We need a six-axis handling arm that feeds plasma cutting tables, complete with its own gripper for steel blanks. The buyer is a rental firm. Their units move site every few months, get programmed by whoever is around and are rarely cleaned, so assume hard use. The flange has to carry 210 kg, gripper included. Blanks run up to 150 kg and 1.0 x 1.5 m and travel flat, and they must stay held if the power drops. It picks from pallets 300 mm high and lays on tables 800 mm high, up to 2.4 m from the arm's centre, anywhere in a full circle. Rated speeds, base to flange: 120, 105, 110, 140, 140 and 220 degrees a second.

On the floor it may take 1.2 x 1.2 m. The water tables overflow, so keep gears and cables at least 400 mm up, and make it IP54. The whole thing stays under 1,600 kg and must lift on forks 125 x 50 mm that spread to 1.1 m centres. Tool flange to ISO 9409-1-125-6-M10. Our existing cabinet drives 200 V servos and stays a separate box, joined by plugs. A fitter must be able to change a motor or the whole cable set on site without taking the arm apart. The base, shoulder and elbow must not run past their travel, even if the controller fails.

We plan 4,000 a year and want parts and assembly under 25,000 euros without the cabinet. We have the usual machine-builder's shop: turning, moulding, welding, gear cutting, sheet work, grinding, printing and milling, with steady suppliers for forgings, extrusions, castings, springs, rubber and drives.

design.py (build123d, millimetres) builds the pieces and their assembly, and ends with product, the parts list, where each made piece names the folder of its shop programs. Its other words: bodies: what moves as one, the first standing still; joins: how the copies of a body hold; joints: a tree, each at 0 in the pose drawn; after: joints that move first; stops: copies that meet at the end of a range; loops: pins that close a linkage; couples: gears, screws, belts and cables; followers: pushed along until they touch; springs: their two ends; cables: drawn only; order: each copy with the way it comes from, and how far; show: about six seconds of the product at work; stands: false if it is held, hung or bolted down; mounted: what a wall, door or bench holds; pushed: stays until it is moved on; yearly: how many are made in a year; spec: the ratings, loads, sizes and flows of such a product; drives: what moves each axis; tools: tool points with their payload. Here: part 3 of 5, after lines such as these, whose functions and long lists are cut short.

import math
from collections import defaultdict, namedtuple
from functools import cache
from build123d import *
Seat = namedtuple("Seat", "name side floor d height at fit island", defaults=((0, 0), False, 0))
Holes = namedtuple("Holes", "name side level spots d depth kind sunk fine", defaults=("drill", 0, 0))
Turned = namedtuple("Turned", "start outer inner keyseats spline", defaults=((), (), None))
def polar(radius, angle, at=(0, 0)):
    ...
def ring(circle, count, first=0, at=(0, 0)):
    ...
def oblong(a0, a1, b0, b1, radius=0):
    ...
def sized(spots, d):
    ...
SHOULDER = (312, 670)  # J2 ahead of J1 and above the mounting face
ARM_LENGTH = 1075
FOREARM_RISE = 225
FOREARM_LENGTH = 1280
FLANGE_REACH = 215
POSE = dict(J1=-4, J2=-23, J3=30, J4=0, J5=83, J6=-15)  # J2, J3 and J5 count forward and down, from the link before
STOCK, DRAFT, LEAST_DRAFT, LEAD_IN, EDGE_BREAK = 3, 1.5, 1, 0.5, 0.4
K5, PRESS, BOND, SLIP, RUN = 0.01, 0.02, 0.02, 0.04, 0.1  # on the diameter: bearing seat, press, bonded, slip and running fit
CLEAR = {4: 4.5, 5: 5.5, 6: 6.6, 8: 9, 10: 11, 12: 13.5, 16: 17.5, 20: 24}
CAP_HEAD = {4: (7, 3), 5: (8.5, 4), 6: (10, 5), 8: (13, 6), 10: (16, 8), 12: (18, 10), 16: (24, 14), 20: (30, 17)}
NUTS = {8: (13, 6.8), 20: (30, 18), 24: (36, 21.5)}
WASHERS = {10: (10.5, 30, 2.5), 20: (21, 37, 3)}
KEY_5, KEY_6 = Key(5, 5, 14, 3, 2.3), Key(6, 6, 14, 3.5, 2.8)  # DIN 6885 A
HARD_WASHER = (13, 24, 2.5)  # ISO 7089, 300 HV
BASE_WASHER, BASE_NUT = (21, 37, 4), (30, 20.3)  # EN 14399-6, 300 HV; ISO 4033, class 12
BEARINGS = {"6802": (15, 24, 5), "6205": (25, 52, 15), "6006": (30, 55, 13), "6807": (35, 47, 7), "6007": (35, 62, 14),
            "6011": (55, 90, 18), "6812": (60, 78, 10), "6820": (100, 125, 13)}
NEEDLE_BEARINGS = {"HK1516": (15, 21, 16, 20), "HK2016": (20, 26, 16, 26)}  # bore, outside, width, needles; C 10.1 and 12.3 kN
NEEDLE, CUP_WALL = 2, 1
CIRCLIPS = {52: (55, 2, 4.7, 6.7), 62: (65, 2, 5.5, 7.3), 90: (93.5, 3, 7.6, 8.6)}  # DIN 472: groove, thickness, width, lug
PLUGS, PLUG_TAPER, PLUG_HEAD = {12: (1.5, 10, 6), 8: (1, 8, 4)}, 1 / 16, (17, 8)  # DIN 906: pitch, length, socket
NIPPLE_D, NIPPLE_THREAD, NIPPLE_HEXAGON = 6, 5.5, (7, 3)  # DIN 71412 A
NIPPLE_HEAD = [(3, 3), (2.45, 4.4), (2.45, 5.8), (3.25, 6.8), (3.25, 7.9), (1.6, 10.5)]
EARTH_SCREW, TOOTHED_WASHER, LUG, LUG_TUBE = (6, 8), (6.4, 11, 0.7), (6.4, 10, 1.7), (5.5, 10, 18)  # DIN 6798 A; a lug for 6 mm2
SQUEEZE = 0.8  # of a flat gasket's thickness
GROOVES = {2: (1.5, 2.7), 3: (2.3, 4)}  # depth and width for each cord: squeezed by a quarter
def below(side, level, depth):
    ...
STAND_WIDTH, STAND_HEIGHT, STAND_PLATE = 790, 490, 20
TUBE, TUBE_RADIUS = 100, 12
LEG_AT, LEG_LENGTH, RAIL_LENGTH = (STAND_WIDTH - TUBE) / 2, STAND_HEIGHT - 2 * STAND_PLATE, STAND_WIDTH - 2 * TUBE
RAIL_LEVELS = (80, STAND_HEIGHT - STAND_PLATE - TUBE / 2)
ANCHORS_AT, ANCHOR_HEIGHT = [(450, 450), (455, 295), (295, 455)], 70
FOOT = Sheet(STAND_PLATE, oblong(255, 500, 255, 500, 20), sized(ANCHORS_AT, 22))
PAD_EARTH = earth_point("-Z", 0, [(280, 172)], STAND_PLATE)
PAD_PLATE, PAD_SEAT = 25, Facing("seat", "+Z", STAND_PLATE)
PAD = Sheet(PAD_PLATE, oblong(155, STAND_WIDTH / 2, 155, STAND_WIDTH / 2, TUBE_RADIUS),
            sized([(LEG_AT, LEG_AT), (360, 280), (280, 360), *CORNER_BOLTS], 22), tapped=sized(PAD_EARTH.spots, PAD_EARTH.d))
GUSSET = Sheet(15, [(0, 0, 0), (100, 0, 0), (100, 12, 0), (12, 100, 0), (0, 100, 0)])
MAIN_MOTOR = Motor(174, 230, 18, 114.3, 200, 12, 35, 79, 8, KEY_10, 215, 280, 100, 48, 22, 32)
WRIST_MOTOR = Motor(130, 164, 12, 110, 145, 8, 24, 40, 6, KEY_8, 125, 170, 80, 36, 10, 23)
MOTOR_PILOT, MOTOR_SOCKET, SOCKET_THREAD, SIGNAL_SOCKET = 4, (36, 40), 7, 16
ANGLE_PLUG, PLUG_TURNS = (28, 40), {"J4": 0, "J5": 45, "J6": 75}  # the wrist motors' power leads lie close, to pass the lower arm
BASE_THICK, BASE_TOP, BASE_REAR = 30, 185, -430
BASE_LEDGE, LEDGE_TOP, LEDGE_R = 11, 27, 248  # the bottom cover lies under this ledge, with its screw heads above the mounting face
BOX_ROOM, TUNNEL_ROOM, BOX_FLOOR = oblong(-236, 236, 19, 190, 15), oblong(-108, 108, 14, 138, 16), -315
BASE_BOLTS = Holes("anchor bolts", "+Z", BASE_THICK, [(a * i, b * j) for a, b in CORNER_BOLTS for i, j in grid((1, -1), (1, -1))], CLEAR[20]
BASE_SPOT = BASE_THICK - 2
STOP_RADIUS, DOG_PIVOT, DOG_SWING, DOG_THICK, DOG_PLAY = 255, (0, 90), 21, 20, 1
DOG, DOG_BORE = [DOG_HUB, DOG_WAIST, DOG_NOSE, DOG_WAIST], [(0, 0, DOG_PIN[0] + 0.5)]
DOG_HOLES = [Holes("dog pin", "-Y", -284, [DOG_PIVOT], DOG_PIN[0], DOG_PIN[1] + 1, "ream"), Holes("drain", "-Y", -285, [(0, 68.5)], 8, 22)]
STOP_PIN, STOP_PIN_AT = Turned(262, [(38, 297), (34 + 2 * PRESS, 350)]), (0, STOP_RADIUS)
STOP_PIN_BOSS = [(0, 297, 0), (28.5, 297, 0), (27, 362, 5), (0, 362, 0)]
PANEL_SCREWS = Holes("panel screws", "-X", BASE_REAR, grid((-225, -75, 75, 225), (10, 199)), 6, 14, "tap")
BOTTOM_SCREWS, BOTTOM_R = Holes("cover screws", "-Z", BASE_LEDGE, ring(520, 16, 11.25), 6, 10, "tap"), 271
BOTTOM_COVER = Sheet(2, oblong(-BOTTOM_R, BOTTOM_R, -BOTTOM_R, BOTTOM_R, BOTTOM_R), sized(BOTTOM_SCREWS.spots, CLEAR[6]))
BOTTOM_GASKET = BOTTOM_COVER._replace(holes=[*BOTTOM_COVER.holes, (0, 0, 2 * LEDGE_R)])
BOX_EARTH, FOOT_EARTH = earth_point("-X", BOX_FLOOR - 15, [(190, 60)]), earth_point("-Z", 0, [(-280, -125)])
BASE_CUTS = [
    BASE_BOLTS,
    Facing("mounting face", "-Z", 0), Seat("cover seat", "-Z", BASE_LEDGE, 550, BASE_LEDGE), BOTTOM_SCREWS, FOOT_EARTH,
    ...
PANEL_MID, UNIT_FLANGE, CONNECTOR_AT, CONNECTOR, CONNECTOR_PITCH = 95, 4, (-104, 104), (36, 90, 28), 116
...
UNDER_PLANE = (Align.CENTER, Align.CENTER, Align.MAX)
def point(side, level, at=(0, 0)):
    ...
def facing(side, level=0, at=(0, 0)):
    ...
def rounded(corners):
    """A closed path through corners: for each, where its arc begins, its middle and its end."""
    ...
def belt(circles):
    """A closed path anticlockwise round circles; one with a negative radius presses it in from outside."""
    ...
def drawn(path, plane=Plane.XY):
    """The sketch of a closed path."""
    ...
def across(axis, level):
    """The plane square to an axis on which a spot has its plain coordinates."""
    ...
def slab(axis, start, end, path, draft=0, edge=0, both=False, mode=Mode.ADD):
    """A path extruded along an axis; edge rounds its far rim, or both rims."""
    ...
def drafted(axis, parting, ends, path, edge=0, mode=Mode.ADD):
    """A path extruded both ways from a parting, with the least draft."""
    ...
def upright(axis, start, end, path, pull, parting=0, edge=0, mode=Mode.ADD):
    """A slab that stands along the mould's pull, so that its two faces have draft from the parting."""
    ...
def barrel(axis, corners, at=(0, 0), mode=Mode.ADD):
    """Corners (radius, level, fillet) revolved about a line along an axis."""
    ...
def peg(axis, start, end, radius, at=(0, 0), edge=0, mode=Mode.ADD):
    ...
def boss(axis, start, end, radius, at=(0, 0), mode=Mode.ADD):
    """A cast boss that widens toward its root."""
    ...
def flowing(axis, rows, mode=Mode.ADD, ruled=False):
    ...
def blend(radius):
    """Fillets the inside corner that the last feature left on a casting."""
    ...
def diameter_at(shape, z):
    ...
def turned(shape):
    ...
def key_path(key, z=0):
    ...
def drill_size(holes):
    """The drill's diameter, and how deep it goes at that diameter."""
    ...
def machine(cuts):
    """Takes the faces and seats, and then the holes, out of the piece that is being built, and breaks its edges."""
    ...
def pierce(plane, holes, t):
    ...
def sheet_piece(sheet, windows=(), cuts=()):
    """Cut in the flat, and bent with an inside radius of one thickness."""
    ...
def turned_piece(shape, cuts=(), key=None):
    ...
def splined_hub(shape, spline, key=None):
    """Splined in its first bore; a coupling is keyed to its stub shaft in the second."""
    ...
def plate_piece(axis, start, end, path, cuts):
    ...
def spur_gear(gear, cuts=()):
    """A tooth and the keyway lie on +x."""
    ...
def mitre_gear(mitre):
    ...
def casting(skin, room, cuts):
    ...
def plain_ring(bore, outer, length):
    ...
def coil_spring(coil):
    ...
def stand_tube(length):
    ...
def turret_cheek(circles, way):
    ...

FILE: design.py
@cache
def turret_skin():
    with BuildPart() as skin:
        slab("Z", DECK_UNDER - STOCK, DECK_TOP, belt(DECK), DRAFT, 6)
        slab("Z", DECK_TOP + 1, DECK_FLOOR, belt(DECK_RECESS), DRAFT, 6, mode=Mode.SUBTRACT)
        barrel("Z", DOME)
        blend(10)
        slab("Z", DECK_UNDER, J1_MOTOR_FACE + STOCK, rounded(J1_BOSS), DRAFT)
        slab("Z", DECK_UNDER, RAIL_TOP, rounded(RIGHT_RAIL), DRAFT, 3)
        blend(3)
        for pad in DECK_PADS:
            slab("Z", DECK_UNDER - STOCK, DECK_TOP, rounded(pad), DRAFT, 4)
        slab("Z", DECK_UNDER - STOCK, DECK_LEDGE_TOP, rounded(DECK_LEDGE), DRAFT, 8)
        barrel("Z", STOP_PIN_BOSS, STOP_PIN_AT)
        blend(5)
        flowing("Z", COLUMN)
        slab("Y", *BACK_RIB_Y, rounded(BACK_RIB), DRAFT)
        barrel("Y", TURRET_BARREL, SHOULDER)
        blend(2.5)
        slab("Y", *ZERO_PAD_Y, rounded(ZERO_PAD), DRAFT)
        for stop in (FRONT_STOP, REAR_STOP):
            drafted("Y", BARREL_PARTING, STOP_Y, rounded(stop), 5)
        for cheek, way in ((LEFT_CHEEK, 1), (RIGHT_CHEEK, -1)):
            add(turret_cheek(cheek, way))
            blend(10)
    return skin.part


@cache
def turret_room():
    with BuildPart() as room:
        barrel("Z", GEAR_ROOM)
        barrel("Z", PINION_ROOM, J1_MOTOR_AT)
        barrel("Y", main_room(J2_MOTOR_FACE, TURRET_RIM), SHOULDER)
        slab("X", SHOULDER[0] + 10, COLUMN_POCKET_FLOOR, rounded(COLUMN_POCKET))
        flowing("Z", COLUMN_ROOM)
        slab("Z", GEAR_ROOM[0][1], J1_BOSS_POCKET_TOP, rounded(J1_BOSS_POCKET), DRAFT, 8)
    return room.part


def make_turret():
    return casting(turret_skin(), turret_room(), TURRET_CUTS)


@cache
def arm_skin():
    with BuildPart() as skin:
        loft([drawn(belt([(x, z, r - abs(y - ARM_PARTING) * math.tan(math.radians(LEAST_DRAFT))) for x, z, r in ARM_SIDE]), across("Y", y))
              for y in (80, ARM_PARTING, 330)], ruled=True)
        slab("X", -ARM_OUTER, ARM_OUTER, rounded(ARM_FRONT), mode=Mode.INTERSECT)
        flanks = [face for face in skin.faces() if abs(face.normal_at().Y) < 0.03]
        rims = [edge for face in flanks for edge in face.edges() if abs(edge.tangent_at(0.5).Y) < 0.9 and abs(edge.center().Y - ARM_PARTING) > 1]
        fillet(rims, ARM_EDGE)
        barrel("Y", LOWER_DISH, mode=Mode.SUBTRACT)
        barrel("Y", UPPER_DISH, ELBOW_AT, Mode.SUBTRACT)
        flowing("Y", DISH_SCOOP, Mode.SUBTRACT)
        flowing("Y", CHANNEL, Mode.SUBTRACT)
        for at in COVER_SCREWS.spots + ARM_SCREWS.spots:
            boss("Y", ARM_OUTER - 10, BOSS_FACE + STOCK, ARM_BOSS_R, at)
            blend(5)
        slab("Y", *ARM_STOP_Y[::-1], rounded(ARM_STOP), edge=2.5)
        blend(5)
        slab("Y", *J3_STOP_Y[::-1], rounded(J3_STOP), edge=2.5)
        for corners, y in J3_BACK_STOP:
            slab("Y", ARM_PARTING, y, rounded(corners), LEAST_DRAFT, 2)
        boss("Y", *ARM_ZERO_PAD)
        for ear in EARS:
            slab("Y", *ear, belt(ARM_EAR), edge=3, both=True)
            blend(5)
    return skin.part


@cache
def arm_room():
    with BuildPart() as room:
        flowing("Z", ARM_ROOM, ruled=True)
        flowing("Y", CHANNEL_WALL, Mode.SUBTRACT)
        for radius, at in zip(ARM_HUBS, ((0, 0), ELBOW_AT)):
            peg("Y", 0, ARM_OUTER, radius, at, mode=Mode.SUBTRACT)
        for at, end in CORE_HOLES:
            peg("Y", ARM_SKIRT[0][1], end, CORE_HOLE_D / 2, at)
        barrel("Y", ARM_SKIRT)
        barrel("Y", ARM_HOOD, ELBOW_AT)
    return room.part


def make_lower_arm():
    return casting(arm_skin(), arm_room(), ARM_CUTS)


def elbow_apron():
    with BuildPart() as apron:
        drafted("Y", 0, (-100, 170), rounded(ELBOW_APRON))
        slab("X", 100, 260, rounded(APRON_OUTLINE), mode=Mode.INTERSECT)
        fillet(apron.edges(Select.NEW), 2.5)
    return apron.part


@cache
def elbow_skin():
    with BuildPart() as skin:
        barrel("Y", ELBOW_BARREL)
        drafted("Y", ELBOW_WAIST, ELBOW_CHEEK_Y, belt(ELBOW_CHEEK), 8)
        blend(10)
        upright("X", *MOTOR_WALL_X, rounded(MOTOR_WALL), "Y", edge=4)
        barrel("X", GEARBOX, FOREARM_AT)
        slab("Z", 0, ELBOW_TOP + STOCK, rounded(GEARBOX_DRAFT), mode=Mode.SUBTRACT)
        add(elbow_apron())
        slab("Y", *CHEEK_RIB_Y, belt(CHEEK_RIB), DRAFT, 3)
        slab("Y", ELBOW_CHEEK_Y[0] + 8, ELBOW_SADDLE_FACE + STOCK, rounded(SADDLE_PAD), LEAST_DRAFT)
        upright("Z", ELBOW_TOP - 40, ELBOW_TOP + STOCK + 1, rounded(TOP_PAD), "Y")
        blend(3)
        slab("Y", *GUARD_ARM_Y, rounded(GUARD_ARM), LEAST_DRAFT, 3)
        blend(5)
        drafted("Y", STRIKER_Y[0] + 4, STRIKER_Y, rounded(STRIKER), 2.5)
        slab("X", 190, GUARD_FACE + STOCK, rounded(GUARD_POST), LEAST_DRAFT)
        blend(5)
    return skin.part


@cache
def elbow_room():
    with BuildPart() as room:
        barrel("Y", main_room(J3_MOTOR_FACE, ELBOW_RIM))
        barrel("X", GEARBOX_ROOM, FOREARM_AT)
    return room.part


def make_elbow_housing():
    return casting(elbow_skin(), elbow_room(), ELBOW_CUTS)


@cache
def forearm_skin():
    with BuildPart() as skin:
        barrel("X", FOREARM_SKIN)
        for way in (1, -1):
            depths = (FOREARM_R + 8, FOREARM_FLAT, FOREARM_FLAT, FOREARM_R + 8)
            slab("Z", -FOREARM_R, FOREARM_R, rounded([(x, way * y, 40 * (y == FOREARM_FLAT)) for x, y in zip(FOREARM_FLATS, depths)]), mode=Mode.SUBTRACT)
        for x, y in FOREARM_TAPS.spots[1::2]:
            boss("Z", FOREARM_R - 18, FOREARM_PADS + STOCK, y + 13, (x, 0))
            blend(10)
        boss("Y", -FOREARM_R, FOREARM_PORT[0], 12, FOREARM_PORT[1])
        blend(3)
    return skin.part


@cache
def forearm_room():
    with BuildPart() as room:
        barrel("X", FOREARM_ROOM)
    return room.part


def make_forearm():
    return casting(forearm_skin(), forearm_room(), FOREARM_CUTS)


@cache
def wrist_skin():
    with BuildPart() as skin:
        barrel("X", WRIST_NECK)
        barrel("Y", WRIST_HEAD)
        slab("Y", *RIM_PAD_Y, rounded(RIM_PAD), edge=2)
        slab("X", *HEAD_PAD_X, rounded(HEAD_PAD), edge=2)
    return skin.part


@cache
def wrist_room():
    with BuildPart() as room:
        barrel("X", NECK_ROOM)
        barrel("Y", HEAD_ROOM)
    return room.part


def make_wrist_body():
    return casting(wrist_skin(), wrist_room(), WRIST_CUTS)


def tilt_cheek(face, inner, path):
    """A cheek that leans outward above the parting."""
    way = math.copysign(1, face)
    with BuildPart() as cheek:
        slab("Y", face + way * 2 * STOCK, inner, path, edge=6)
    return cheek.part.rotate(Axis((0, face, 0), (1, 0, 0)), -way * LEAST_DRAFT)


@cache
def tilt_skin():
    with BuildPart() as skin:
        barrel("X", TILT_BASE)
        add(tilt_cheek(-J5_FLANGE, RING_INNER, belt(TILT_RING)))
        flowing("Y", TILT_HAUNCH)
        blend(4)
        barrel("Y", MITRE_BOX, (2 * SIDE_PITCH, 0))
        add(tilt_cheek(SIDE_FACE, SIDE_INNER, rounded(SIDE_CASE)))
        blend(5)
        slab("Z", 0, 200, rounded(TILT_STOCK), LEAST_DRAFT, mode=Mode.INTERSECT)
        mirror(about=Plane.XY)
        upright("X", *TILT_PAD_X, rounded(TILT_PAD), "Z")
        boss("Z", -28, MITRE_PORT[0].level, 8, MITRE_PORT[0].spots[0])
    return skin.part


@cache
def tilt_room():
    with BuildPart() as room:
        barrel("Y", RING_ROOM)
        barrel("Y", MITRE_ROOM, (2 * SIDE_PITCH, 0))
    return room.part


def make_tilt_housing():
    return casting(tilt_skin(), tilt_room(), TILT_CUTS)


@cache
def can_skin():
    with BuildPart() as skin:
        barrel("X", CAN_SKIN)
        for way in (1, -1):
            boss("Y", way * (CAN_BOSS - 24), way * (CAN_BOSS + STOCK), CAN_BOSS_R)
            blend(10)
        for at in CAN_NIPPLES:
            boss("Z", CAN_NIPPLE_FACE + 20, CAN_NIPPLE_FACE, 7, at)
    return skin.part


@cache
def can_room():
    with BuildPart() as room:
        barrel("X", CAN_ROOM)
    return room.part


def make_balancer_can():
    return casting(can_skin(), can_room(), CAN_CUTS)


@cache
def lid_skin():
    with BuildPart() as skin:
        barrel("X", LID_SKIN)
    return skin.part


def make_balancer_lid():
    return casting(lid_skin(), None, [*LID_CUTS, LID_RECESS, *LID_GROOVES, LID_RIM])


# ================================================================ stand and fork pockets
def make_stand_leg():
    return stand_tube(LEG_LENGTH)


def make_stand_rail():
    return stand_tube(RAIL_LENGTH)


def make_stand_foot():
    return sheet_piece(FOOT)


def make_stand_pad():
    return sheet_piece(PAD, cuts=[PAD_SEAT])


def make_stand_gusset():
    return sheet_piece(GUSSET)


def make_fork_pocket():
    width, height, length = POCKET
    with BuildPart() as pocket:
        with BuildSketch(Plane.YZ):
            RectangleRounded(width, height, POCKET_RADIUS)
            RectangleRounded(width - 2 * POCKET_WALL, height - 2 * POCKET_WALL, POCKET_RADIUS - POCKET_WALL, mode=Mode.SUBTRACT)
        extrude(amount=length / 2, both=True)
        with BuildSketch(facing("+Y")):
            SlotOverall(*POCKET_SLOT)
        extrude(amount=width, mode=Mode.SUBTRACT)
        machine([POCKET_HOLES])
    return pocket.part


def make_fork_spacer():
    width, height, length = FORK_SPACER
    return plate_piece("Z", 0, length, rounded(oblong(-width / 2, width / 2, -height / 2, height / 2)), [SPACER_HOLES])


# ================================================================ J1 stop
def make_stop_dog():
    with BuildPart() as dog:
        slab("Z", 0, DOG_THICK, belt(DOG))
        pierce(Plane.XY, DOG_BORE, DOG_THICK)
    return dog.part


def make_stop_pin():
    return turned_piece(STOP_PIN)


# ================================================================ gears and shafts
def make_cable_pipe():
    return turned_piece(CABLE_PIPE, [PIPE_HOLES])


def make_pipe_cap():
    return turned_piece(PIPE_CAP, PIPE_CAP_CUTS)


def make_centre_gear():
    return spur_gear(CENTRE_GEAR, [CENTRE_GEAR_HOLES])


def make_j1_pinion():
    return spur_gear(J1_PINION)


def make_j4_pinion():
    return spur_gear(J4_PINION)


def make_j5_pinion():
    return spur_gear(J5_PINION)


def make_j6_pinion():
    return spur_gear(J6_PINION)


def make_j1_pinion_cap():
    return turned_piece(PINION_CAPS["J1"])


def make_long_pinion_cap():
    return turned_piece(PINION_CAPS["Long"])


def make_j6_pinion_cap():
    return turned_piece(PINION_CAPS["J6"])


def make_j4_gear():
    return spur_gear(J4_GEAR)


def make_j5_gear():
    return spur_gear(J5_GEAR)

def make_j6_gear():
    return spur_gear(J6_GEAR)


def make_side_gear():
    return spur_gear(SIDE_GEAR)


def make_idler_gear():
    return spur_gear(IDLER)


def make_large_mitre_gear():
    return mitre_gear(LARGE_MITRE)


def make_small_mitre_gear():
    return mitre_gear(SMALL_MITRE)


def make_j4_shaft():
    return turned_piece(J4_SHAFT)


def make_j5_shaft():
    return turned_piece(J5_SHAFT)


def make_j6_shaft():
    return turned_piece(J6_SHAFT)


def make_j5_stub_shaft():
    return turned_piece(J5_STUB)


def make_j6_stub_shaft():
    return turned_piece(J6_STUB)


def make_j5_coupling():
    return splined_hub(J5_SLEEVE, J5_SPLINE, KEY_6)


def make_j6_coupling():
    return splined_hub(J6_SLEEVE, J6_SPLINE, KEY_5)


def make_bearing_cartridge():
    return turned_piece(CARTRIDGE, [CARTRIDGE_SCREWS])


def make_cross_shaft():
    return turned_piece(CROSS_SHAFT)


def make_second_cross_shaft():
    return turned_piece(SECOND_SHAFT)


def make_cheek_trunnion():
    return turned_piece(CHEEK_TRUNNION, [CHEEK_GROOVE, CHEEK_SCREWS])


def make_idler_pin():
    return turned_piece(IDLER_PIN)


def make_tool_flange():
    return turned_piece(TOOL_FLANGE, FLANGE_CUTS)


# ================================================================ balancer
def make_balancer_cap():
    return sheet_piece(CAN_CAP)


def make_guide_bush():
    return turned_piece(GUIDE_BUSH, [GUIDE_GROOVE, GUIDE_HOLES, *GUIDE_PORT])


def make_balancer_rod():
    return turned_piece(ROD)


def make_rod_eye():
    return plate_piece("Y", -EYE_WIDTH / 2, EYE_WIDTH / 2, rounded(EYE), EYE_CUTS)


def make_spring_plate():
    return turned_piece(SPRING_PLATE, PLATE_GROOVES)


def make_outer_spring():
    return coil_spring(BALANCER_SPRINGS["Outer"])


def make_second_spring():
    return coil_spring(BALANCER_SPRINGS["Second"])


def make_third_spring():
    return coil_spring(BALANCER_SPRINGS["Third"])


def make_inner_spring():
    return coil_spring(BALANCER_SPRINGS["Inner"])


def make_trunnion_pin():
    return turned_piece(TRUNNION_PIN, [TRUNNION_HOLES, TRUNNION_PULLER])


def make_crank_pin():
    return turned_piece(CRANK_PIN, [CRANK_HOLES, *CRANK_PORT])


# ================================================================ covers and brackets
def make_connector_panel():
    return sheet_piece(PANEL, PANEL_WINDOWS, PANEL_CUTS)


def make_panel_gasket():
    return sheet_piece(PANEL_GASKET, [BOX_ROOM])


def make_bottom_cover():
    return sheet_piece(BOTTOM_COVER)


def make_bottom_gasket():
    return sheet_piece(BOTTOM_GASKET)


def make_junction_bracket():
    return sheet_piece(JUNCTION_BRACKET, cuts=JUNCTION_CUTS)


def make_stop_pad():
    return sheet_piece(STOP_PAD)


def make_arm_cover():
    return sheet_piece(ARM_COVER)


def make_clamp_plate():
    return sheet_piece(CLAMP_PLATE)


def make_harness_saddle():
    return sheet_piece(SADDLE)


def make_harness_lip():
    return sheet_piece(HARNESS_LIP)


def make_motor_guard():
    return sheet_piece(GUARD)


def make_conduit_bracket():
    return sheet_piece(CONDUIT_BRACKET)


def make_dress_tray():
    return sheet_piece(TRAY, cuts=TRAY_CUTS)


def make_retractor_spring():
    return coil_spring(RETRACTOR_SPRING)


def make_retractor_rod():
    return plain_ring(0, RETRACTOR_D, RETRACTOR_SPAN + CLAMP_WIDTH + 2 * COLLAR[2])


def make_tray_post():
    return sheet_piece(TRAY_POST)


def make_side_gasket():
    with BuildPart() as gasket:
        add(sheet_piece(SIDE_GASKET))
        slab("Z", 0, SIDE_GASKET.t, belt([(x, 0, GASKET_WINDOW / 2) for x in (0, 2 * SIDE_PITCH)]), mode=Mode.SUBTRACT)
        pierce(Plane.XY, [(0, 0, TRUNNION_ROOM)], SIDE_GASKET.t)
    return gasket.part


def make_side_cover():
    return plate_piece("Y", COVER_FACE, COVER_FACE + SIDE_COVER_T, rounded(SIDE_COVER), SIDE_COVER_CUTS)


def make_j5_cover():
    return turned_piece(J5_COVER, J5_COVER_CUTS)


# ================================================================ gripper
def make_tool_adaptor():
    return turned_piece(ADAPTOR, ADAPTOR_CUTS)


def make_head_plate():
    return plate_piece("Z", ADAPTOR_END, STEM_TOP, belt(HEAD_PLATE), HEAD_PLATE_CUTS)


def stem_outline():
    mouth, lip, width, depth = STEM_SLOT
    half = STEM / 2
    slot = [(half, half - 3), (half, mouth / 2), (half - lip, mouth / 2), (half - lip, width / 2), (half - depth, width / 2)]
    side = [Vector(x, -y) for x, y in slot] + [Vector(x, y) for x, y in slot[::-1]]
    return [tuple(p.rotate(Axis.Z, 90 * k))[:2] for k in range(4) for p in side]


def make_gripper_stem():
    with BuildPart() as stem:
        with BuildSketch(Plane.XY.offset(STEM_TOP)):
            Polygon(*stem_outline(), align=None)
            with Locations(*STEM_SPOTS):
                Circle(drill_size(STEM_CUTS[0])[0] / 2, mode=Mode.SUBTRACT)
        extrude(amount=STEM_END - STEM_TOP)
        machine(STEM_CUTS)
    return stem.part


def make_guide_plate():
    return plate_piece("Z", STEM_END, GUIDE_PLATE_END, rounded(oblong(-GUIDE_HALF, GUIDE_HALF, -GUIDE_HALF, GUIDE_HALF)), GUIDE_PLATE_CUTS)


def make_magnet_plate():
    return plate_piece("Z", MAGNET_PLATE_TOP, MAGNET_TOP, rounded(oblong(-MAGNET_HALF, MAGNET_HALF, -MAGNET_HALF, MAGNET_HALF)), MAGNET_PLATE_CUTS)


def make_sensor_bar():
    return sheet_piece(SENSOR_BAR)


def make_rod_spring():
    return coil_spring(ROD_SPRING)


def make_guide_rod():
    return turned_piece(GUIDE_ROD, GUIDE_ROD_CUTS)


# ================================================================ bought: motors, with the mounting face at z = 0 and the shaft toward +z
def octagon(across_flats):
    return rounded([(*spot, 5) for spot in ring(across_flats / math.cos(math.pi / 8), 8, 22.5)])


def rotor_shape(motor):
    drum, front = round(0.55 * motor.square), -motor.flange - 10
    return Turned(-motor.brake - 14, [(12, 12 - motor.brake), (motor.shaft, 14 - motor.stator), (drum, front),
                                      (motor.shaft + 8, motor.shoulder), (motor.shaft, motor.reach)])


def shaft_thread(motor):
    return Holes("end screw", "+Z", motor.reach, [(0, 0)], motor.screw, 2 * motor.screw + 5, "tap")


def room_for(shape):
    """Cuts the running room of a round part out of the piece that carries it."""
    corners, start = [(0, shape.start - RUN, 0)], shape.start - RUN
    for (d, end), (after, _) in zip(shape.outer, shape.outer[1:] + [(0, 0)]):
        end += RUN if d > after else -RUN
        corners += [((d + RUN) / 2, start, 0), ((d + RUN) / 2, end, 0)]
        start = end
    barrel("Z", corners + [(0, start, 0)], mode=Mode.SUBTRACT)


def make_motor_stator(motor):
    half, (wide, long) = motor.square / 2, MOTOR_SOCKET
    with BuildPart() as stator:
        with BuildSketch():
            Rectangle(motor.square, motor.square)
            Circle(motor.corner / 2, mode=Mode.INTERSECT)
            with Locations(*ring(motor.circle, 4, 45)):
                Circle(CLEAR[motor.screw] / 2, mode=Mode.SUBTRACT)
        extrude(amount=-motor.flange)
        slab("Z", -motor.flange, -motor.stator, octagon(motor.square - 2))
        turned(Turned(-1, [(motor.pilot - SLIP, MOTOR_PILOT)]))
        slab("X", half - 2, half + motor.socket - SOCKET_THREAD, rounded(oblong(-wide / 2, wide / 2, -motor.stator, long - motor.stator, 6)), edge=1.5)  # power and brake socket
        peg("X", half, half + motor.socket, motor.plug / 2, (0, long / 2 - motor.stator))
        room_for(rotor_shape(motor))
    return stator.part


def make_angle_plug():
    """Its ring nut screws on a socket that ends at z = 0, and its lead leaves along x."""
    d, reach = ANGLE_PLUG
    with BuildPart() as plug:
        peg("Z", -SOCKET_THREAD, d, d / 2, edge=4)
        peg("Z", -SOCKET_THREAD, 0, WRIST_MOTOR.plug / 2, mode=Mode.SUBTRACT)
        peg("X", 0, reach, d / 2 - 3, (0, d / 2), edge=2)
    return plug.part


def make_motor_rotor(motor):
    with BuildPart() as rotor:
        turned(rotor_shape(motor))
        floor = motor.shaft / 2 - motor.key.in_shaft
        slab("X", floor, floor + motor.key.height, key_path(motor.key, (motor.shoulder + motor.reach) / 2))
        machine([shaft_thread(motor)])
    return rotor.part


def make_motor_brake(motor):
    with BuildPart() as brake:
        slab("Z", -motor.stator, -motor.brake, octagon(motor.square - 4))
        room_for(rotor_shape(motor))
    return brake.part


def make_motor_encoder(motor):
    return turned_piece(Turned(-motor.brake - 22, [(motor.cap_d - 24, -motor.brake)], [(0, -motor.brake - 16), (12 + RUN, -motor.brake)]))


def make_encoder_cap(motor):
    end = -motor.brake - motor.cap
    with BuildPart() as cap:
        slab("Z", -motor.brake, -motor.brake - 7, octagon(motor.square - 2))
        peg("Z", -motor.brake, end, motor.cap_d / 2, edge=8)
        slab("X", 0, motor.cap_d / 2 + SIGNAL_SOCKET, rounded(oblong(-12, 12, end + 8, -motor.brake - 6, 3)))  # signal socket
        peg("Z", -motor.brake, end + 3, motor.cap_d / 2 - 3, edge=5, mode=Mode.SUBTRACT)
    return cap.part


# ================================================================ bought: cycloidal reducers with their main bearings
def make_reducer_case(reducer):
    with BuildPart() as case:
        turned(reducer.case)
        room_for(reducer.carrier)
        machine(reducer.case_holes)
    return case.part


def make_j1_reducer_case():
    with BuildPart() as pocket:
        slab("X", J1_POCKET_FLOOR, J1_POCKET_FLOOR + 30, rounded(J1_POCKET))
    with BuildPart() as case:
        add(make_reducer_case(J1_REDUCER))
        with PolarLocations(0, J1_POCKETS):
            add(pocket.part, mode=Mode.SUBTRACT)
    return case.part


def make_reducer_carrier(reducer):
    return turned_piece(reducer.carrier, reducer.carrier_holes)


def make_reducer_input(reducer, cuts=(), key=None):
    return turned_piece(reducer.drive, cuts, key)


# ================================================================ bought: standard parts
@cache
def make_screw(d, length):
    head, socket = CAP_HEAD[d]
    with BuildPart() as screw:
        barrel("Z", [(0, -length, 0), (d / 2 - 0.6, -length, 0), (d / 2, 0.6 - length, 0), (d / 2, 0, 0), (head / 2, 0, 0),
                     (head / 2, 0.9 * d, 0), (head / 2 - 0.09 * d, d, 0), (0, d, 0)])
        with BuildSketch(Plane.XY.offset(d)):
            RegularPolygon(socket / 2, 6, major_radius=False)
        extrude(amount=-0.55 * d, mode=Mode.SUBTRACT)
    return screw.part


def make_nut(d, size=None):
    flats, height = size or NUTS[d]
    with BuildPart() as nut:
        with BuildSketch():
            RegularPolygon(flats / 2, 6, major_radius=False)
            Circle(d / 2, mode=Mode.SUBTRACT)
        extrude(amount=height)
    return nut.part


def make_washer(d):
    return plain_ring(*WASHERS[d])


def make_key(key):
    with BuildPart() as piece:
        with BuildSketch():
            SlotOverall(key.length, key.width)
        extrude(amount=key.height)
        chamfer(piece.faces().sort_by(Axis.Z)[0].edges() + piece.faces().sort_by(Axis.Z)[-1].edges(), 0.3)
    return piece.part


def make_o_ring(bore, cord):
    with BuildPart() as piece:
        Torus((bore + cord) / 2, cord / 2)
    return piece.part


def make_shaft_collar():
    bore, outer, length = COLLAR
    return turned_piece(Turned(0, [(outer, length)], [(bore, length)]), [COLLAR_THREAD])


def make_bearing_ring(number, outer):
    bore, outside, width = BEARINGS[number]
    race, rim = (bore + part * (outside - bore) for part in (0.32, 0.72))
    with BuildPart() as piece:
        if outer:
            barrel("Z", [(r / 2, z, 0) for r, z in ((race + RUN, 0.3), (rim, 0.3), (rim, 0), (outside - 0.8, 0), (outside, 0.4), (outside, width - 0.4),
                                                    (outside - 0.8, width), (rim, width), (rim, width - 0.3), (race + RUN, width - 0.3))])
        else:
            barrel("Z", [(r / 2, z, 0) for r, z in ((bore, 0.4), (bore + 0.8, 0), (race, 0), (race, width), (bore + 0.8, width), (bore, width - 0.4))])
    return piece.part


def make_needle_cup(number):
    bore, outside, width, _ = NEEDLE_BEARINGS[number]
    with BuildPart() as cup, Locations((0, 0, width / 2)):
        Cylinder(outside / 2, width)
        fillet(cup.edges().filter_by(GeomType.CIRCLE), 0.8 * CUP_WALL)
        Cylinder(outside / 2 - CUP_WALL, width - 2 * CUP_WALL, mode=Mode.SUBTRACT)
        Cylinder(bore / 2 + 0.2 * NEEDLE, width, mode=Mode.SUBTRACT)  # the lips keep the cage in
    return cup.part


def make_needles(number):
    bore, _, width, count = NEEDLE_BEARINGS[number]
    middle, room = (bore + NEEDLE) / 2, width - 2 * CUP_WALL
    with BuildPart() as needles, Locations((0, 0, width / 2)):
        Cylinder(middle + 0.25 * NEEDLE, room - 0.2)  # the cage
        Cylinder(middle - 0.2 * NEEDLE, room, mode=Mode.SUBTRACT)
        with PolarLocations(middle, count):
            Cylinder(NEEDLE / 2 - 0.01, room - 0.4 * NEEDLE - 0.6)
    return needles.part


def make_circlip(bore):
    d, thick, width, lug = CIRCLIPS[bore]
    gap = d / 7
    with BuildPart() as clip:
        with BuildSketch():
            Circle(d / 2)
            with Locations((0.2 * width, 0)):
                Circle(d / 2 - 0.8 * width, mode=Mode.SUBTRACT)
            with Locations(*[polar((d - lug) / 2 - RUN, way * math.degrees((gap + lug) / (d - lug))) for way in (1, -1)]):
                Circle(lug / 2)
                Circle(lug / 5, mode=Mode.SUBTRACT)
            Rectangle(d, gap, align=(Align.MIN, Align.CENTER), mode=Mode.SUBTRACT)
        extrude(amount=thick)
    return clip.part


def make_shaft_seal(bore, outside, width):
    with BuildPart() as seal:
        barrel("Z", [(bore / 2 + a * (outside - bore) / 2, b * width, 0) for a, b in SEAL_SECTION])
    return seal.part


def make_set_screw(d, length):
    with BuildPart() as screw:
        Cylinder(d / 2, length, align=UNDER_PLANE)
        with BuildSketch():
            RegularPolygon(d / 4, 6, major_radius=False)
        extrude(amount=-0.4 * d, mode=Mode.SUBTRACT)
    return screw.part


def make_grease_plug(d, head=None):
    """Screwed in flush, the outer quarter of its taper binds in the port's thread."""
    pitch, length, socket = PLUGS[d]
    cone = length * PLUG_TAPER / 2
    with BuildPart() as plug:
        Cone(d / 2 - 0.75 * cone, d / 2 + 0.25 * cone, length, align=UNDER_PLANE)
        chamfer(plug.edges().filter_by(GeomType.CIRCLE), 0.6 * pitch)
        with BuildSketch():
            RegularPolygon((head[0] if head else socket) / 2, 6, major_radius=False)
        if head:
            extrude(amount=head[1])
        else:
            extrude(amount=-length / 2, mode=Mode.SUBTRACT)
    return plug.part


def make_grease_nipple():
    (flats, height), top = NIPPLE_HEXAGON, NIPPLE_HEAD[-1][1]
    with BuildPart() as nipple:
        barrel("Z", [(r, z, 0) for r, z in ((0, -NIPPLE_THREAD), (NIPPLE_D / 2, -NIPPLE_THREAD), *NIPPLE_HEAD, (0, top))])
        chamfer(nipple.edges().group_by(Axis.Z)[0], 0.6)
        with BuildSketch():
            RegularPolygon(flats / 2, 6, major_radius=False, rotation=30)
        extrude(amount=height)
        with Locations((0, 0, height)):
            Cylinder(1.25, height + NIPPLE_THREAD, align=UNDER_PLANE, mode=Mode.SUBTRACT)
        with Locations((0, 0, top)):
            Cylinder(1, 1, mode=Mode.SUBTRACT)
            Sphere(0.9, align=UNDER_PLANE)  # the ball that closes it
    return nipple.part


def make_pivot_bush(length):
    d, count, pitch = BUSH_HOLES
    with BuildPart() as bush:
        add(plain_ring(PIVOT_D, PIVOT_SEAT + 2 * PRESS, length))
        with Locations(*[(0, 0, z) for z in range(pitch // 2, length, pitch)]), PolarLocations(PIVOT_D / 2, count):
            Cylinder(d / 2, 3 * (PIVOT_SEAT - PIVOT_D), rotation=(0, 90, 0), mode=Mode.SUBTRACT)
    return bush.part


def make_toothed_washer():
    bore, outer, thick = TOOTHED_WASHER
    with BuildPart() as washer:
        with BuildSketch():
            Circle(outer / 2)
            Circle(bore / 2, mode=Mode.SUBTRACT)
            with PolarLocations(outer / 2, 12):
                Rectangle((outer - bore) / 2, thick, mode=Mode.SUBTRACT)
        extrude(amount=thick)
    return washer.part


def make_earth_lug():
    """Its wire leaves along x."""
    (hole, _, thick), (d, start, end) = LUG, LUG_TUBE
    with BuildPart() as lug:
        add(plain_ring(*LUG))
        slab("Z", 0, thick, rounded(oblong(hole / 2, end, -d / 2, d / 2)))
        peg("X", start, end, d / 2, (0, d / 2 + RUN))
    return lug.part

def make_pipe_grommet():
    with BuildPart() as grommet:
        turned(PIPE_GROMMET)
        pierce(Plane.XY.offset(PIPE_GROMMET.start), [(*at, TURRET_BREAKOUT.outlets[name][2]) for name, at in IN_PIPE.items()], PIPE_GROMMET.outer[-1][1] - PIPE_GROMMET.start)
    return grommet.part


def make_panel_unit(body, pitch, cells=()):
    """A connector or battery box: its flange stands on z = 0, and its face looks toward +z."""
    width, height, depth = body
    with BuildPart() as unit:
        with BuildSketch():
            RectangleRounded(width + 8, pitch + 14, 5)
            with Locations(*ring(pitch, 2, 90)):
                Circle(CLEAR[5] / 2, mode=Mode.SUBTRACT)
        extrude(amount=UNIT_FLANGE)
        slab("Z", -depth, 16, rounded(oblong(-width / 2, width / 2, -height / 2, height / 2, 5)), edge=2)
        for at in cells:
            peg("Z", -CELL[1], 16, CELL[0] / 2 + 0.4, at, mode=Mode.SUBTRACT)
        if cells:
            machine([LID_SCREWS])
        else:
            slab("Z", 2, 16, rounded([(4 - width / 2, 4 - height / 2, 10), *oblong(4 - width / 2, width / 2 - 4, 4 - height / 2, height / 2 - 4, 2)[1:]]), mode=Mode.SUBTRACT)
    return unit.part


def make_battery_lid():
    with BuildPart() as lid:
        slab("Z", 16, 20, rounded(oblong(*(way * size / 2 for size in BATTERY_BOX[:2] for way in (-1, 1)), 5)), edge=2)
        for at in CELL_SPOTS:
            peg("Z", 0, 16, CELL[0] / 2, at)
        pierce(Plane.XY.offset(16), sized(LID_SCREWS.spots, CLEAR[4]), 4)
    return lid.part


def junction_threads(box):
    return Holes("fixing screws", "-Z", 0, ring(box[0] - 20, 2), 6, 12, "tap")


def make_junction_box(box):
    length, width, height = box
    with BuildPart() as junction:
        slab("Z", 0, height, rounded(oblong(-length / 2, length / 2, -width / 2, width / 2, 5)), edge=2)
        machine([junction_threads(box)])
    return junction.part


def nozzle(breakout, name):
    """Side, level of its end, spot and cable diameter of a moulded strain relief."""
    (length, width, height), (side, at, d) = breakout.box, breakout.outlets[name]
    face = {"X": length / 2, "Y": width / 2, "Z": height}[side[1]]
    return side, below(side, 0, -face - NOZZLE[1]), at, d


def make_breakout(breakout):
    wall, length = NOZZLE
    with BuildPart() as block:
        add(make_junction_box(breakout.box))
        for name in breakout.outlets:
            side, end, at, d = nozzle(breakout, name)
            peg(side[1], below(side, end, length + 1), end, d / 2 + wall, at, 1)
    return block.part


def clamp_threads():
    return Holes("fixing screws", "-Z", 0, ring(CLAMP_PITCH, 2, 90), 8, 14, "tap")


def make_conduit_clamp(clamp):
    """Its foot lies on z = 0, and the conduit runs along x."""
    half, foot = CLAMP_WIDTH / 2, CLAMP_PITCH / 2 + 10
    with BuildPart() as holder:
        slab("Z", 0, clamp.foot, rounded(oblong(3 - half, half - 3, -foot, foot, 4)))
        barrel("X", oblong(clamp.bore / 2 - 6, clamp.outer / 2, -half, half, 4), (0, clamp.foot))
        if clamp.ear:
            slab("X", -half, half, rounded(oblong(0, CLAMP_EAR[0] + RETRACTOR_D, CLAMP_EAR[1] - RETRACTOR_D, CLAMP_EAR[1] + RETRACTOR_D, 4)))
            peg("X", -half, half, (RETRACTOR_D + RUN) / 2, CLAMP_EAR, mode=Mode.SUBTRACT)
        peg("X", -half, half, clamp.bore / 2, (0, clamp.foot), mode=Mode.SUBTRACT)
        if clamp.flare:
            fillet([edge for edge in holder.edges().filter_by(GeomType.CIRCLE) if math.isclose(edge.radius, clamp.bore / 2)], clamp.flare)
        machine([clamp_threads()])
    return holder.part


def make_conduit_end():
    with BuildPart() as end:
        barrel("Z", TAIL_END)
    return end.part


def make_holding_magnet():
    d, reach, level = MAGNET_GLAND
    with BuildPart() as magnet:
        turned(Turned(MAGNET_TOP, [(MAGNET_D, MAGNET_END)]))
        peg("Y", 0, reach, d / 2, (0, level), 2)
        machine([MAGNET_THREAD, Seat("potted coil", "+Z", MAGNET_END - 1, 68, 1, island=34)])
    return magnet.part


def make_distance_sensor():
    length, height, depth = SENSOR
    with BuildPart() as sensor:
        slab("Z", 0, depth, rounded(oblong(*(mid + way * size / 2 for mid, size in zip(SENSOR_AT, (length, height)) for way in (-1, 1)), 5)), edge=2)
        pierce(Plane.XY, sized(SENSOR_SPOTS, CLEAR[5]), depth)
    return sensor.part


# ================================================================ frames of the links in the pose
def on(frame, side, level=0, at=(0, 0), turn=0):
    """The place on a link's face, with z out of it."""
    return frame * facing(side, level, at).location * Rot(0, 0, turn)


def spot(frame, *xyz):
    return [round(v, 4) for v in (frame * Pos(*xyz)).position]


def heading(frame, *xyz):
    return [round(v, 6) for v in ((frame * Pos(*xyz)).position - frame.position).normalized()]


def in_mesh(place, teeth, mate, mate_teeth, contact):
    """Turns a gear's place until its teeth lie in the gaps of its mate."""
    seen = [(frame.inverse() * Pos(*contact)).position for frame in (place, mate)]
    own, other = (math.degrees(math.atan2(p.Y, p.X)) for p in seen)
    return place * Rot(0, 0, own + (other * mate_teeth / 360 % 1 - 0.5) * 360 / teeth)


FLOOR = Location()
BASE = Pos(0, 0, STAND_HEIGHT) * Rot(0, 0, -90)
TURRET = BASE * Rot(0, 0, POSE["J1"])
ARM = TURRET * Pos(SHOULDER[0], 0, SHOULDER[1]) * Rot(0, POSE["J2"], 0)
ELBOW = ARM * Pos(0, 0, ARM_LENGTH) * Rot(0, POSE["J3"], 0)
FOREARM = ELBOW * Pos(0, 0, FOREARM_RISE)
WRIST = FOREARM * Pos(FOREARM_LENGTH, 0, 0) * Rot(POSE["J4"], 0, 0)
TILT = WRIST * Rot(0, POSE["J5"], 0)
FLANGE = on(TILT, "+X", turn=POSE["J6"])
FLANGE_FACE = FLANGE * Pos(0, 0, FLANGE_REACH)
TOOL = FLANGE_FACE * Rot(0, 0, GRIPPER_TURN)
DOG_PLACE = on(BASE, "-Y", -STOP_RADIUS, DOG_PIVOT, DOG_SWING)
CAN = TURRET * Pos(TRUNNION[0], BALANCER_Y, TRUNNION[1]) * Rot(0, -math.degrees(math.atan2(EYE_AT[1] - TRUNNION[1], EYE_AT[0] - TRUNNION[0])), 0)
ROD_EYE = CAN * Pos(ROD_OUT, 0, 0)
SHAFTS = on(FOREARM, "+X")

LARGE_CONE, SMALL_CONE = (m.module * m.teeth / 2 for m in (LARGE_MITRE, SMALL_MITRE))
DRIVING_MITRES = on(WRIST, "-X")
J5_INPUT = in_mesh(on(WRIST, "-Y"), LARGE_MITRE.teeth, DRIVING_MITRES, LARGE_MITRE.teeth, spot(WRIST, -LARGE_CONE, -LARGE_CONE, 0))
FIRST_CROSS = in_mesh(on(WRIST, "+Y"), SMALL_MITRE.teeth, DRIVING_MITRES, SMALL_MITRE.teeth, spot(WRIST, -SMALL_CONE, SMALL_CONE, 0))
IDLER_PLACE = in_mesh(on(TILT, "+Y", 0, (SIDE_PITCH, 0)), IDLER.teeth, FIRST_CROSS, SIDE_GEAR.teeth, spot(TILT, SIDE_PITCH / 2, 0, 0))
SECOND_CROSS = in_mesh(on(TILT, "+Y", 0, (2 * SIDE_PITCH, 0)), SIDE_GEAR.teeth, IDLER_PLACE, IDLER.teeth, spot(TILT, 1.5 * SIDE_PITCH, 0, 0))
LAST_MITRE = in_mesh(on(TILT, "+X", 2 * SIDE_PITCH), SMALL_MITRE.teeth, SECOND_CROSS, SMALL_MITRE.teeth, spot(TILT, 2 * SIDE_PITCH + SMALL_CONE, SMALL_CONE, 0))
J6_INPUT = LAST_MITRE * Pos(0, 0, -2 * SIDE_PITCH)
MOTORS = {
    "J1": on(TURRET, "-Z", J1_MOTOR_FACE, J1_MOTOR_AT, 180), "J2": on(TURRET, "+Y", J2_MOTOR_FACE, SHOULDER, 90), "J3": on(ELBOW, "+Y", J3_MOTOR_FACE, turn=90),
    **{axis: on(ELBOW, "+X", WRIST_MOTOR_FACE, WRIST_MOTORS_AT[axis], turn) for axis, turn in (("J4", 0), ("J5", 180), ("J6", 180))}}
ROTORS = {
    **MOTORS, "J1": on(TURRET, "-Z", J1_MOTOR_FACE, J1_MOTOR_AT),
    **{axis: in_mesh(MOTORS[axis], pinion.teeth, SHAFTS, gear.teeth, spot(SHAFTS, *polar(gear.module * gear.teeth / 2, angle), 0))
       for axis, (gear, pinion, angle, _) in WRIST_STAGES.items()}}

# ================================================================ every copy with its place and body, in the order of assembly
PLACES, BODIES, JOINS = defaultdict(list), defaultdict(list), []


def copies(piece, body, *places):
    names = [f"{piece}-{len(PLACES[piece]) + k + 1}" for k in range(len(places))]
    PLACES[piece] += places
    BODIES[body] += names
    return names


def put(names, frame, side, travel):
    return {"put": names, "from": heading(frame, *SIDES[side]), "travel": travel}


def group(name, first, *steps):
    return {"group": name, "steps": [{"put": first}, *steps]}


def join(how, names, others):
    """Joins copies to others, one to one or all to one."""
    JOINS.extend([a, b, how] for a, b in zip(names, others * len(names)))
    return names


def screws(d, length, body, frame, side, level, spots):
    return put(copies(f"Screw M{d}x{length}", body, *[on(frame, side, level, at) for at in spots]), frame, side, length + 1)


def screws_into(holes, length, grip, body, frame):
    return screws(holes.d, length, body, frame, holes.side, holes.level + (grip if holes.side[0] == "+" else -grip), holes.spots)


def screws_through(holes, d, length, body, frame):
    return screws(d, length, body, frame, holes.side, holes.level + (-holes.sunk if holes.side[0] == "+" else holes.sunk), holes.spots)


def screws_from_side(d, length, body, frame, side, level, spots, *shifts):
    """Screws that are brought in sideways, and then go down into their holes."""
    moves = [Vector(SIDES[side]) * (length + 1), *[point(side, 0, shift) for shift in shifts]]
    return {"put": screws(d, length, body, frame, side, level, spots)["put"], "path": [list(Vector(spot(frame, *move)) - frame.position) for move in moves]}


def o_rings(cuts, body, place, travel=10):
    return [put(copies(f"O-ring {cut.island}x{cord}", body, on(place, cut.side, cut.floor) * Pos(0, 0, cord / 2)), place, cut.side, travel)
            for cut in cuts if isinstance(cut, Seat) for cord, (depth, _) in GROOVES.items() if depth == cut.height]


def plugs(cuts, body, frame, headed=False):
    return [put(copies("Hexagon plug" if headed else {12: "Grease plug", 8: "Small grease plug"}[cut.d], body, *[on(frame, cut.side, cut.level, at) for at in cut.spots]),
                frame, cut.side, PLUGS[cut.d][1] + 2) for cut in cuts if cut.name == "grease port"]


def nipples(cuts, body, frame):
    return [put(copies("Grease nipple", body, on(frame, cut.side, cut.level, *cut.spots)), frame, cut.side, 8) for cut in cuts if cut.name == "grease nipple"]


def earth_places(frame, holes, turn):
    return [on(frame, holes.side, holes.level, at, turn) for at in holes.spots]


def earth_steps(places):
    """A toothed washer, one lug and a screw on each earth point."""
    stack = (("Toothed washer", 0), ("Earth lug", TOOTHED_WASHER[2]), ("Earth screw", TOOTHED_WASHER[2] + LUG[2]))
    return [put(copies(piece, "base", *[place * Pos(0, 0, z) for place in places]), places[0], "+Z", 10) for piece, z in stack]


def key_in(shaft, which, body, place, travel=10):
    z, key = shaft.keyseats[which]
    return put(copies(f"Key {key.width}x{key.length}", body, place * Pos(diameter_at(shaft, z) / 2 - key.in_shaft, 0, z) * Rot(0, 90, 0)), place, "+X", travel)


def bearing(number, place, z, shaft_body, shaft, housing_body, housing=None):
    """One ring is pressed to the copy that is named for it. The other slides in its seat, or is bonded if that is named too."""
    rings = [copies(f"Bearing {number} {part} ring", body, place * Pos(0, 0, z)) for part, body in (("inner", shaft_body), ("outer", housing_body))]
    return [(join(how, names, [seat]) if seat else names)[0] for names, seat, how in zip(rings, (shaft, housing), ("press", "glue" if shaft else "press"))]


def needle_bearing(number, place, z, shaft_body, housing_body, housing):
    return copies(f"Bearing {number} needles", shaft_body, place * Pos(0, 0, z)) + join("press", copies(f"Bearing {number} cup", housing_body, place * Pos(0, 0, z)), [housing])


def circlip(bore, body, place, housing, travel):
    return put(join("snap", copies(f"Circlip {bore}", body, place), [housing]), place, "+Z", travel)


def mitre_steps(size, body, place, shaft, key_step, travel):
    mitre = {"Large": LARGE_MITRE, "Small": SMALL_MITRE}[size]
    return [put(copies(f"Shim {round(mitre.bore)}", body, place * Pos(0, 0, mitre.back)), place, "-Z", travel), key_step,
            pressed_on(f"{size} mitre gear", body, place, shaft, "-Z", travel)]


def servo(axis, body):
    size = "Wrist" if axis in WRIST_STAGES else "Main"
    fixed = [name for part in ("stator", "brake", "encoder", "encoder cap") for name in copies(f"{size} motor {part}", body, MOTORS[axis])]
    return fixed + copies(f"{size} motor rotor", f"{axis} rotor", ROTORS[axis])


def motor_steps(axis, motor, body, travel, *gear_steps):
    """A motor gets its O-ring and gear on the bench, so that four screws change it."""
    place, cord = MOTORS[axis], 2
    seal = put(copies(f"O-ring {int(motor.pilot)}x{cord}", body, place * Pos(0, 0, cord / 2)), place, "+Z", 10)
    return [group(f"{axis} motor", servo(axis, body), seal, *gear_steps), put([f"@{axis} motor"], place, "-Z", travel),
            screws(motor.screw, {12: 35, 8: 20}[motor.screw], body, place, "-Z", -motor.flange, ring(motor.circle, 4, 45))]


def geared_servo(axis, motor, pinion, screw, body):
    rotor, place, cap = f"{axis} rotor", ROTORS[axis], axis if axis in PINION_CAPS else "Long"
    return motor_steps(axis, motor, body, 130, put(copies(f"{axis} pinion", rotor, place), place, "+Z", motor.reach),
                       put(copies(f"{cap} pinion cap", rotor, place * Pos(0, 0, pinion.end)), place, "+Z", 20),
                       screws(motor.screw, screw, rotor, place, "+Z", pinion.end + PINION_CAPS[cap].inner[0][1], [(0, 0)]))


def reducer(name, *parts):
    return [copy for part, (body, place) in zip(("case", "carrier", "input"), parts) for copy in copies(f"{name} reducer {part}", body, place)]


def stand_steps():
    """MAG fillet welds all round."""
    corners = [Rot(0, 0, 90 * k) for k in range(4)]
    feet = copies("Stand foot", "base", *corners)
    legs = join("weld", copies("Stand leg", "base", *[c * Pos(LEG_AT, LEG_AT, STAND_HEIGHT / 2) for c in corners]), feet)
    steps = [{"put": feet}, put(legs, FLOOR, "+Z", 50)]
    for k, corner in enumerate(corners):
        rails = copies("Stand rail", "base", *[on(corner, "+Y", 0, (LEG_AT, z)) for z in RAIL_LEVELS])
        steps.append(put(join("weld", join("weld", rails, [legs[k]]), [legs[k - 1]]), corner, "+X", TUBE + 10))
    for side, at in (("-Y", (STAND_WIDTH / 2, STAND_PLATE)), ("+X", (STAND_WIDTH / 2, STAND_PLATE))):
        gussets = copies("Stand gusset", "base", *[on(c, side, LEG_AT, at) * Pos(0, 0, -GUSSET.t / 2) for c in corners])
        steps.append(put(join("weld", join("weld", gussets, legs), feet), FLOOR, "+Z", STAND_HEIGHT))
    pads = join("weld", copies("Stand pad", "base", *[c * Pos(0, 0, STAND_HEIGHT - STAND_PLATE) for c in corners]), legs)
    top_rails = [f"Stand rail-{2 * k + 2}" for k in range(4)]
    for rails in (top_rails, top_rails[1:] + top_rails[:1]):
        join("weld", pads, rails)
    anchors = [c * Pos(*at) for c in corners for at in ANCHORS_AT]
    return steps + [
        put(pads, FLOOR, "+Z", 30), put(copies("Anchor stud", "base", *anchors), FLOOR, "+Z", 40),
        put(copies("Washer M20", "base", *[a * Pos(0, 0, STAND_PLATE) for a in anchors]), FLOOR, "+Z", ANCHOR_HEIGHT),
        put(copies("Nut M20", "base", *[a * Pos(0, 0, STAND_PLATE + WASHERS[20][2]) for a in anchors]), FLOOR, "+Z", ANCHOR_HEIGHT)]


PANEL_EARTHS, BOX_EARTHS = earth_places(BASE, PANEL_EARTH, 180), earth_places(BASE, BOX_EARTH, 180)
STRAP_EARTHS = earth_places(BASE, FOOT_EARTH, 0) + earth_places(BASE * Pos(0, 0, -STAND_PLATE) * Rot(0, 0, 180), PAD_EARTH, 180)


def base_steps():
    """The base's bolts go through the pads, into nuts behind the top rails. They are tightened to 588 N m, on bare seats."""
    cover = BASE_LEDGE - SQUEEZE * BOTTOM_GASKET.t
    return [
        group("base", copies("Base", "base", BASE), put(copies("Bottom gasket", "base", on(BASE, "-Z", BASE_LEDGE)), BASE, "-Z", 30),
              put(copies("Bottom cover", "base", on(BASE, "-Z", cover)), BASE, "-Z", 30), screws(6, 12, "base", BASE, "-Z", cover - BOTTOM_COVER.t, BOTTOM_SCREWS.spots)),
        put(["@base"], BASE, "+Z", 50),
        put(copies("Hard washer M20", "base", *[on(BASE, "+Z", BASE_SPOT, at) for at in BASE_BOLTS.spots]), BASE, "+Z", 20),
        screws(20, 90, "base", BASE, "+Z", BASE_SPOT + BASE_WASHER[2], BASE_BOLTS.spots),
        *[put(copies(piece, "base", *[on(BASE, "-Z", -STAND_PLATE - under, at) for at in BASE_BOLTS.spots]), BASE, "-Z", 45)
          for piece, under in (("Hard washer M20", 0), ("High nut M20", BASE_WASHER[2]))], *earth_steps(STRAP_EARTHS),
        put(copies("Stop dog", "stop dog", DOG_PLACE * Pos(0, 0, -DOG_THICK / 2)), BASE, "+Z", 160),
        pressed_on("Dog pin", "base", on(BASE, "+Y", DOG_HOLES[0].level, DOG_PIVOT), "Base-1", "-Z", 60)]


def panel_steps():
    """The harness's five connectors are let down the cable pipe and drawn out of the base's open back. Then the grommet is shut round their cables."""
    outside, inside = PANEL_INSIDE - PANEL.t, PANEL_INSIDE + UNIT_FLANGE
    battery = on(BASE, "-X", outside, (BATTERY_AT, PANEL_MID))
    connectors = [name for piece, row in (("Base connector", CONNECTOR_AT), ("Power connector", POWER_AT))
                  for name in copies(piece, "base", *[on(BASE, "-X", inside, (y, PANEL_MID)) for y in row])]
    return [
        pressed_on("Pipe grommet", "turret", TURRET, "Pipe cap-1", "+Z", 30), *earth_steps(BOX_EARTHS),
        put(copies("Panel gasket", "base", on(BASE, "+X", BASE_REAR - PANEL_GASKET.t)), BASE, "-X", 20),
        group("panel", copies("Connector panel", "base", on(BASE, "+X", outside)),
              put(copies("Battery box", "base", battery), BASE, "-X", 80), screws(5, 10, "base", BASE, "-X", outside - UNIT_FLANGE, PORT_SCREWS[-2:]),
              put(connectors, BASE, "+X", 30), screws(5, 10, "base", BASE, "+X", inside, PORT_SCREWS[:-2]), *earth_steps(PANEL_EARTHS)),
        put(["@panel"], BASE, "-X", 90), screws_into(PANEL_SCREWS, 16, BASE_REAR - outside, "base", BASE),
        put(copies("Backup cell", "base", *[battery * Pos(*at, -CELL[1]) for at in CELL_SPOTS]), BASE, "-X", 90),
        put(copies("Battery lid", "base", battery), BASE, "-X", 30), screws_into(LID_SCREWS, 12, 4, "base", battery)]


def turret_steps():
    pockets = [[TURRET * Pos(x, way * (TURRET_LEFT + POCKET[0] / 2), POCKET_Z) * Rot(0, 0, 90 - 90 * way) for x in POCKET_X] for way in (1, -1)]
    pads = [TURRET * Pos(SHOULDER[0], sum(STOP_Y) / 2, SHOULDER[1]) * Rot(0, -angle, 0) * Pos(STOP_PAD_AT, 0, 0) * Rot(flip, 0, 0)
            for angle, flip in ((STOP_ANGLE, 0), (REAR_STOP_ANGLE, 180))]
    return [
        group("J1 reducer", reducer("J1", ("turret", TURRET), ("base", BASE), ("J1 input", TURRET)),
              put(copies("Cable pipe", "base", BASE), BASE, "-Z", 250), screws_through(PIPE_HOLES, 6, 16, "base", BASE),
              *o_rings(J1_REDUCER.carrier_holes, "base", BASE, 20)),
        put(["@J1 reducer"], BASE, "+Z", 60), screws_through(J1_REDUCER.carrier_holes[0], 16, 110, "base", BASE), *o_rings(J1_REDUCER.case_holes, "turret", TURRET, 130),
        put(copies("Centre gear", "J1 input", TURRET), TURRET, "+Z", 100), screws_through(CENTRE_GEAR_HOLES, 8, 45, "J1 input", TURRET),
        group("turret", copies("Turret", "turret", TURRET), pressed_on("Stop pin", "turret", TURRET * Pos(*STOP_PIN_AT), "Turret-1", "-Z", 60)),
        put(["@turret"], TURRET, "+Z", 130), put(copies("Hard washer M12", "turret", *[TURRET * Pos(*at, DECK_SPOT) for at in J1_CASE_SPOTS]), TURRET, "+Z", 10),
        screws(12, 45, "turret", TURRET, "+Z", DECK_SPOT + HARD_WASHER[2], J1_CASE_SPOTS), screws(12, 120, "turret", TURRET, "+Z", J1_SUNK_HEADS, J1_SUNK_SPOTS),
        put(bearing("6820", TURRET, J1_BEARING_AT, "J1 input", "Centre gear-1", "turret"), TURRET, "+Z", 60),
        put(join("press", copies("Shaft seal", "turret", on(TURRET, "-Z", DOME_TOP - 0.5)), ["Turret-1"]), TURRET, "+Z", 30),
        group("pipe cap", copies("Pipe cap", "turret", TURRET), *o_rings(PIPE_CAP_CUTS, "turret", TURRET)), put(["@pipe cap"], TURRET, "+Z", 30),
        screws(6, 20, "turret", TURRET, "+Z", PIPE_CAP.outer[0][1], PIPE_CAP_CUTS[0].spots),
        *plugs(BASE_CUTS, "base", BASE, headed=True), *plugs(TURRET_CUTS, "turret", TURRET), *geared_servo("J1", MAIN_MOTOR, J1_PINION, 35, "turret"),
        *[put(join("glue", copies("Stop pad", "turret", pad), ["Turret-1"]), pad, "+Z", 20) for pad in pads],
        put(copies("Fork pocket", "turret", *pockets[0]), TURRET, "+Y", 20),
        screws(12, 25, "turret", TURRET, "+Y", TURRET_LEFT + POCKET_WALL, POCKET_SPOTS),
        put(copies("Fork spacer", "turret", *[on(TURRET, "-Y", TURRET_RIGHT, (x, POCKET_Z)) for x in POCKET_X]), TURRET, "-Y", 20),
        put(copies("Fork pocket", "turret", *pockets[1]), TURRET, "-Y", 20),
        screws(12, 130, "turret", TURRET, "-Y", -TURRET_LEFT - POCKET_WALL, POCKET_SPOTS)]


def main_motor_steps(axis, body):
    """The reducer's input gear comes loose with it; it goes on the motor's keyed shaft with a draw screw."""
    place, rotor = MOTORS[axis], f"{axis} rotor"
    return motor_steps(axis, MAIN_MOTOR, body, 200, put(copies("Main reducer input", rotor, place), place, "+Z", MAIN_MOTOR.reach),
                       screws(12, 100, rotor, place, "+Z", MAIN_REDUCER.drive.outer[-1][1], [(0, 0)]))


def shoulder_steps():
    case = on(TURRET, "+Y", J2_MOTOR_FACE, SHOULDER)
    return [
        group("J2 reducer", reducer("Main", ("turret", case), ("lower arm", on(ARM, "+Y", J2_MOTOR_FACE))), *o_rings(MAIN_REDUCER.case_holes, "turret", case)),
        put(["@J2 reducer"], case, "+Z", 80),
        screws_through(MAIN_REDUCER.case_holes[0], 12, 55, "turret", case), *main_motor_steps("J2", "turret"), *o_rings(MAIN_REDUCER.carrier_holes, "lower arm", case),
        put(copies("Lower arm", "lower arm", ARM), ARM, "+Y", 170), screws(12, 60, "lower arm", ARM, "+Y", DISH_FLOORS[0], ARM_RINGS[0].spots),
        *plugs(ARM_CUTS, "lower arm", ARM, headed=True)]
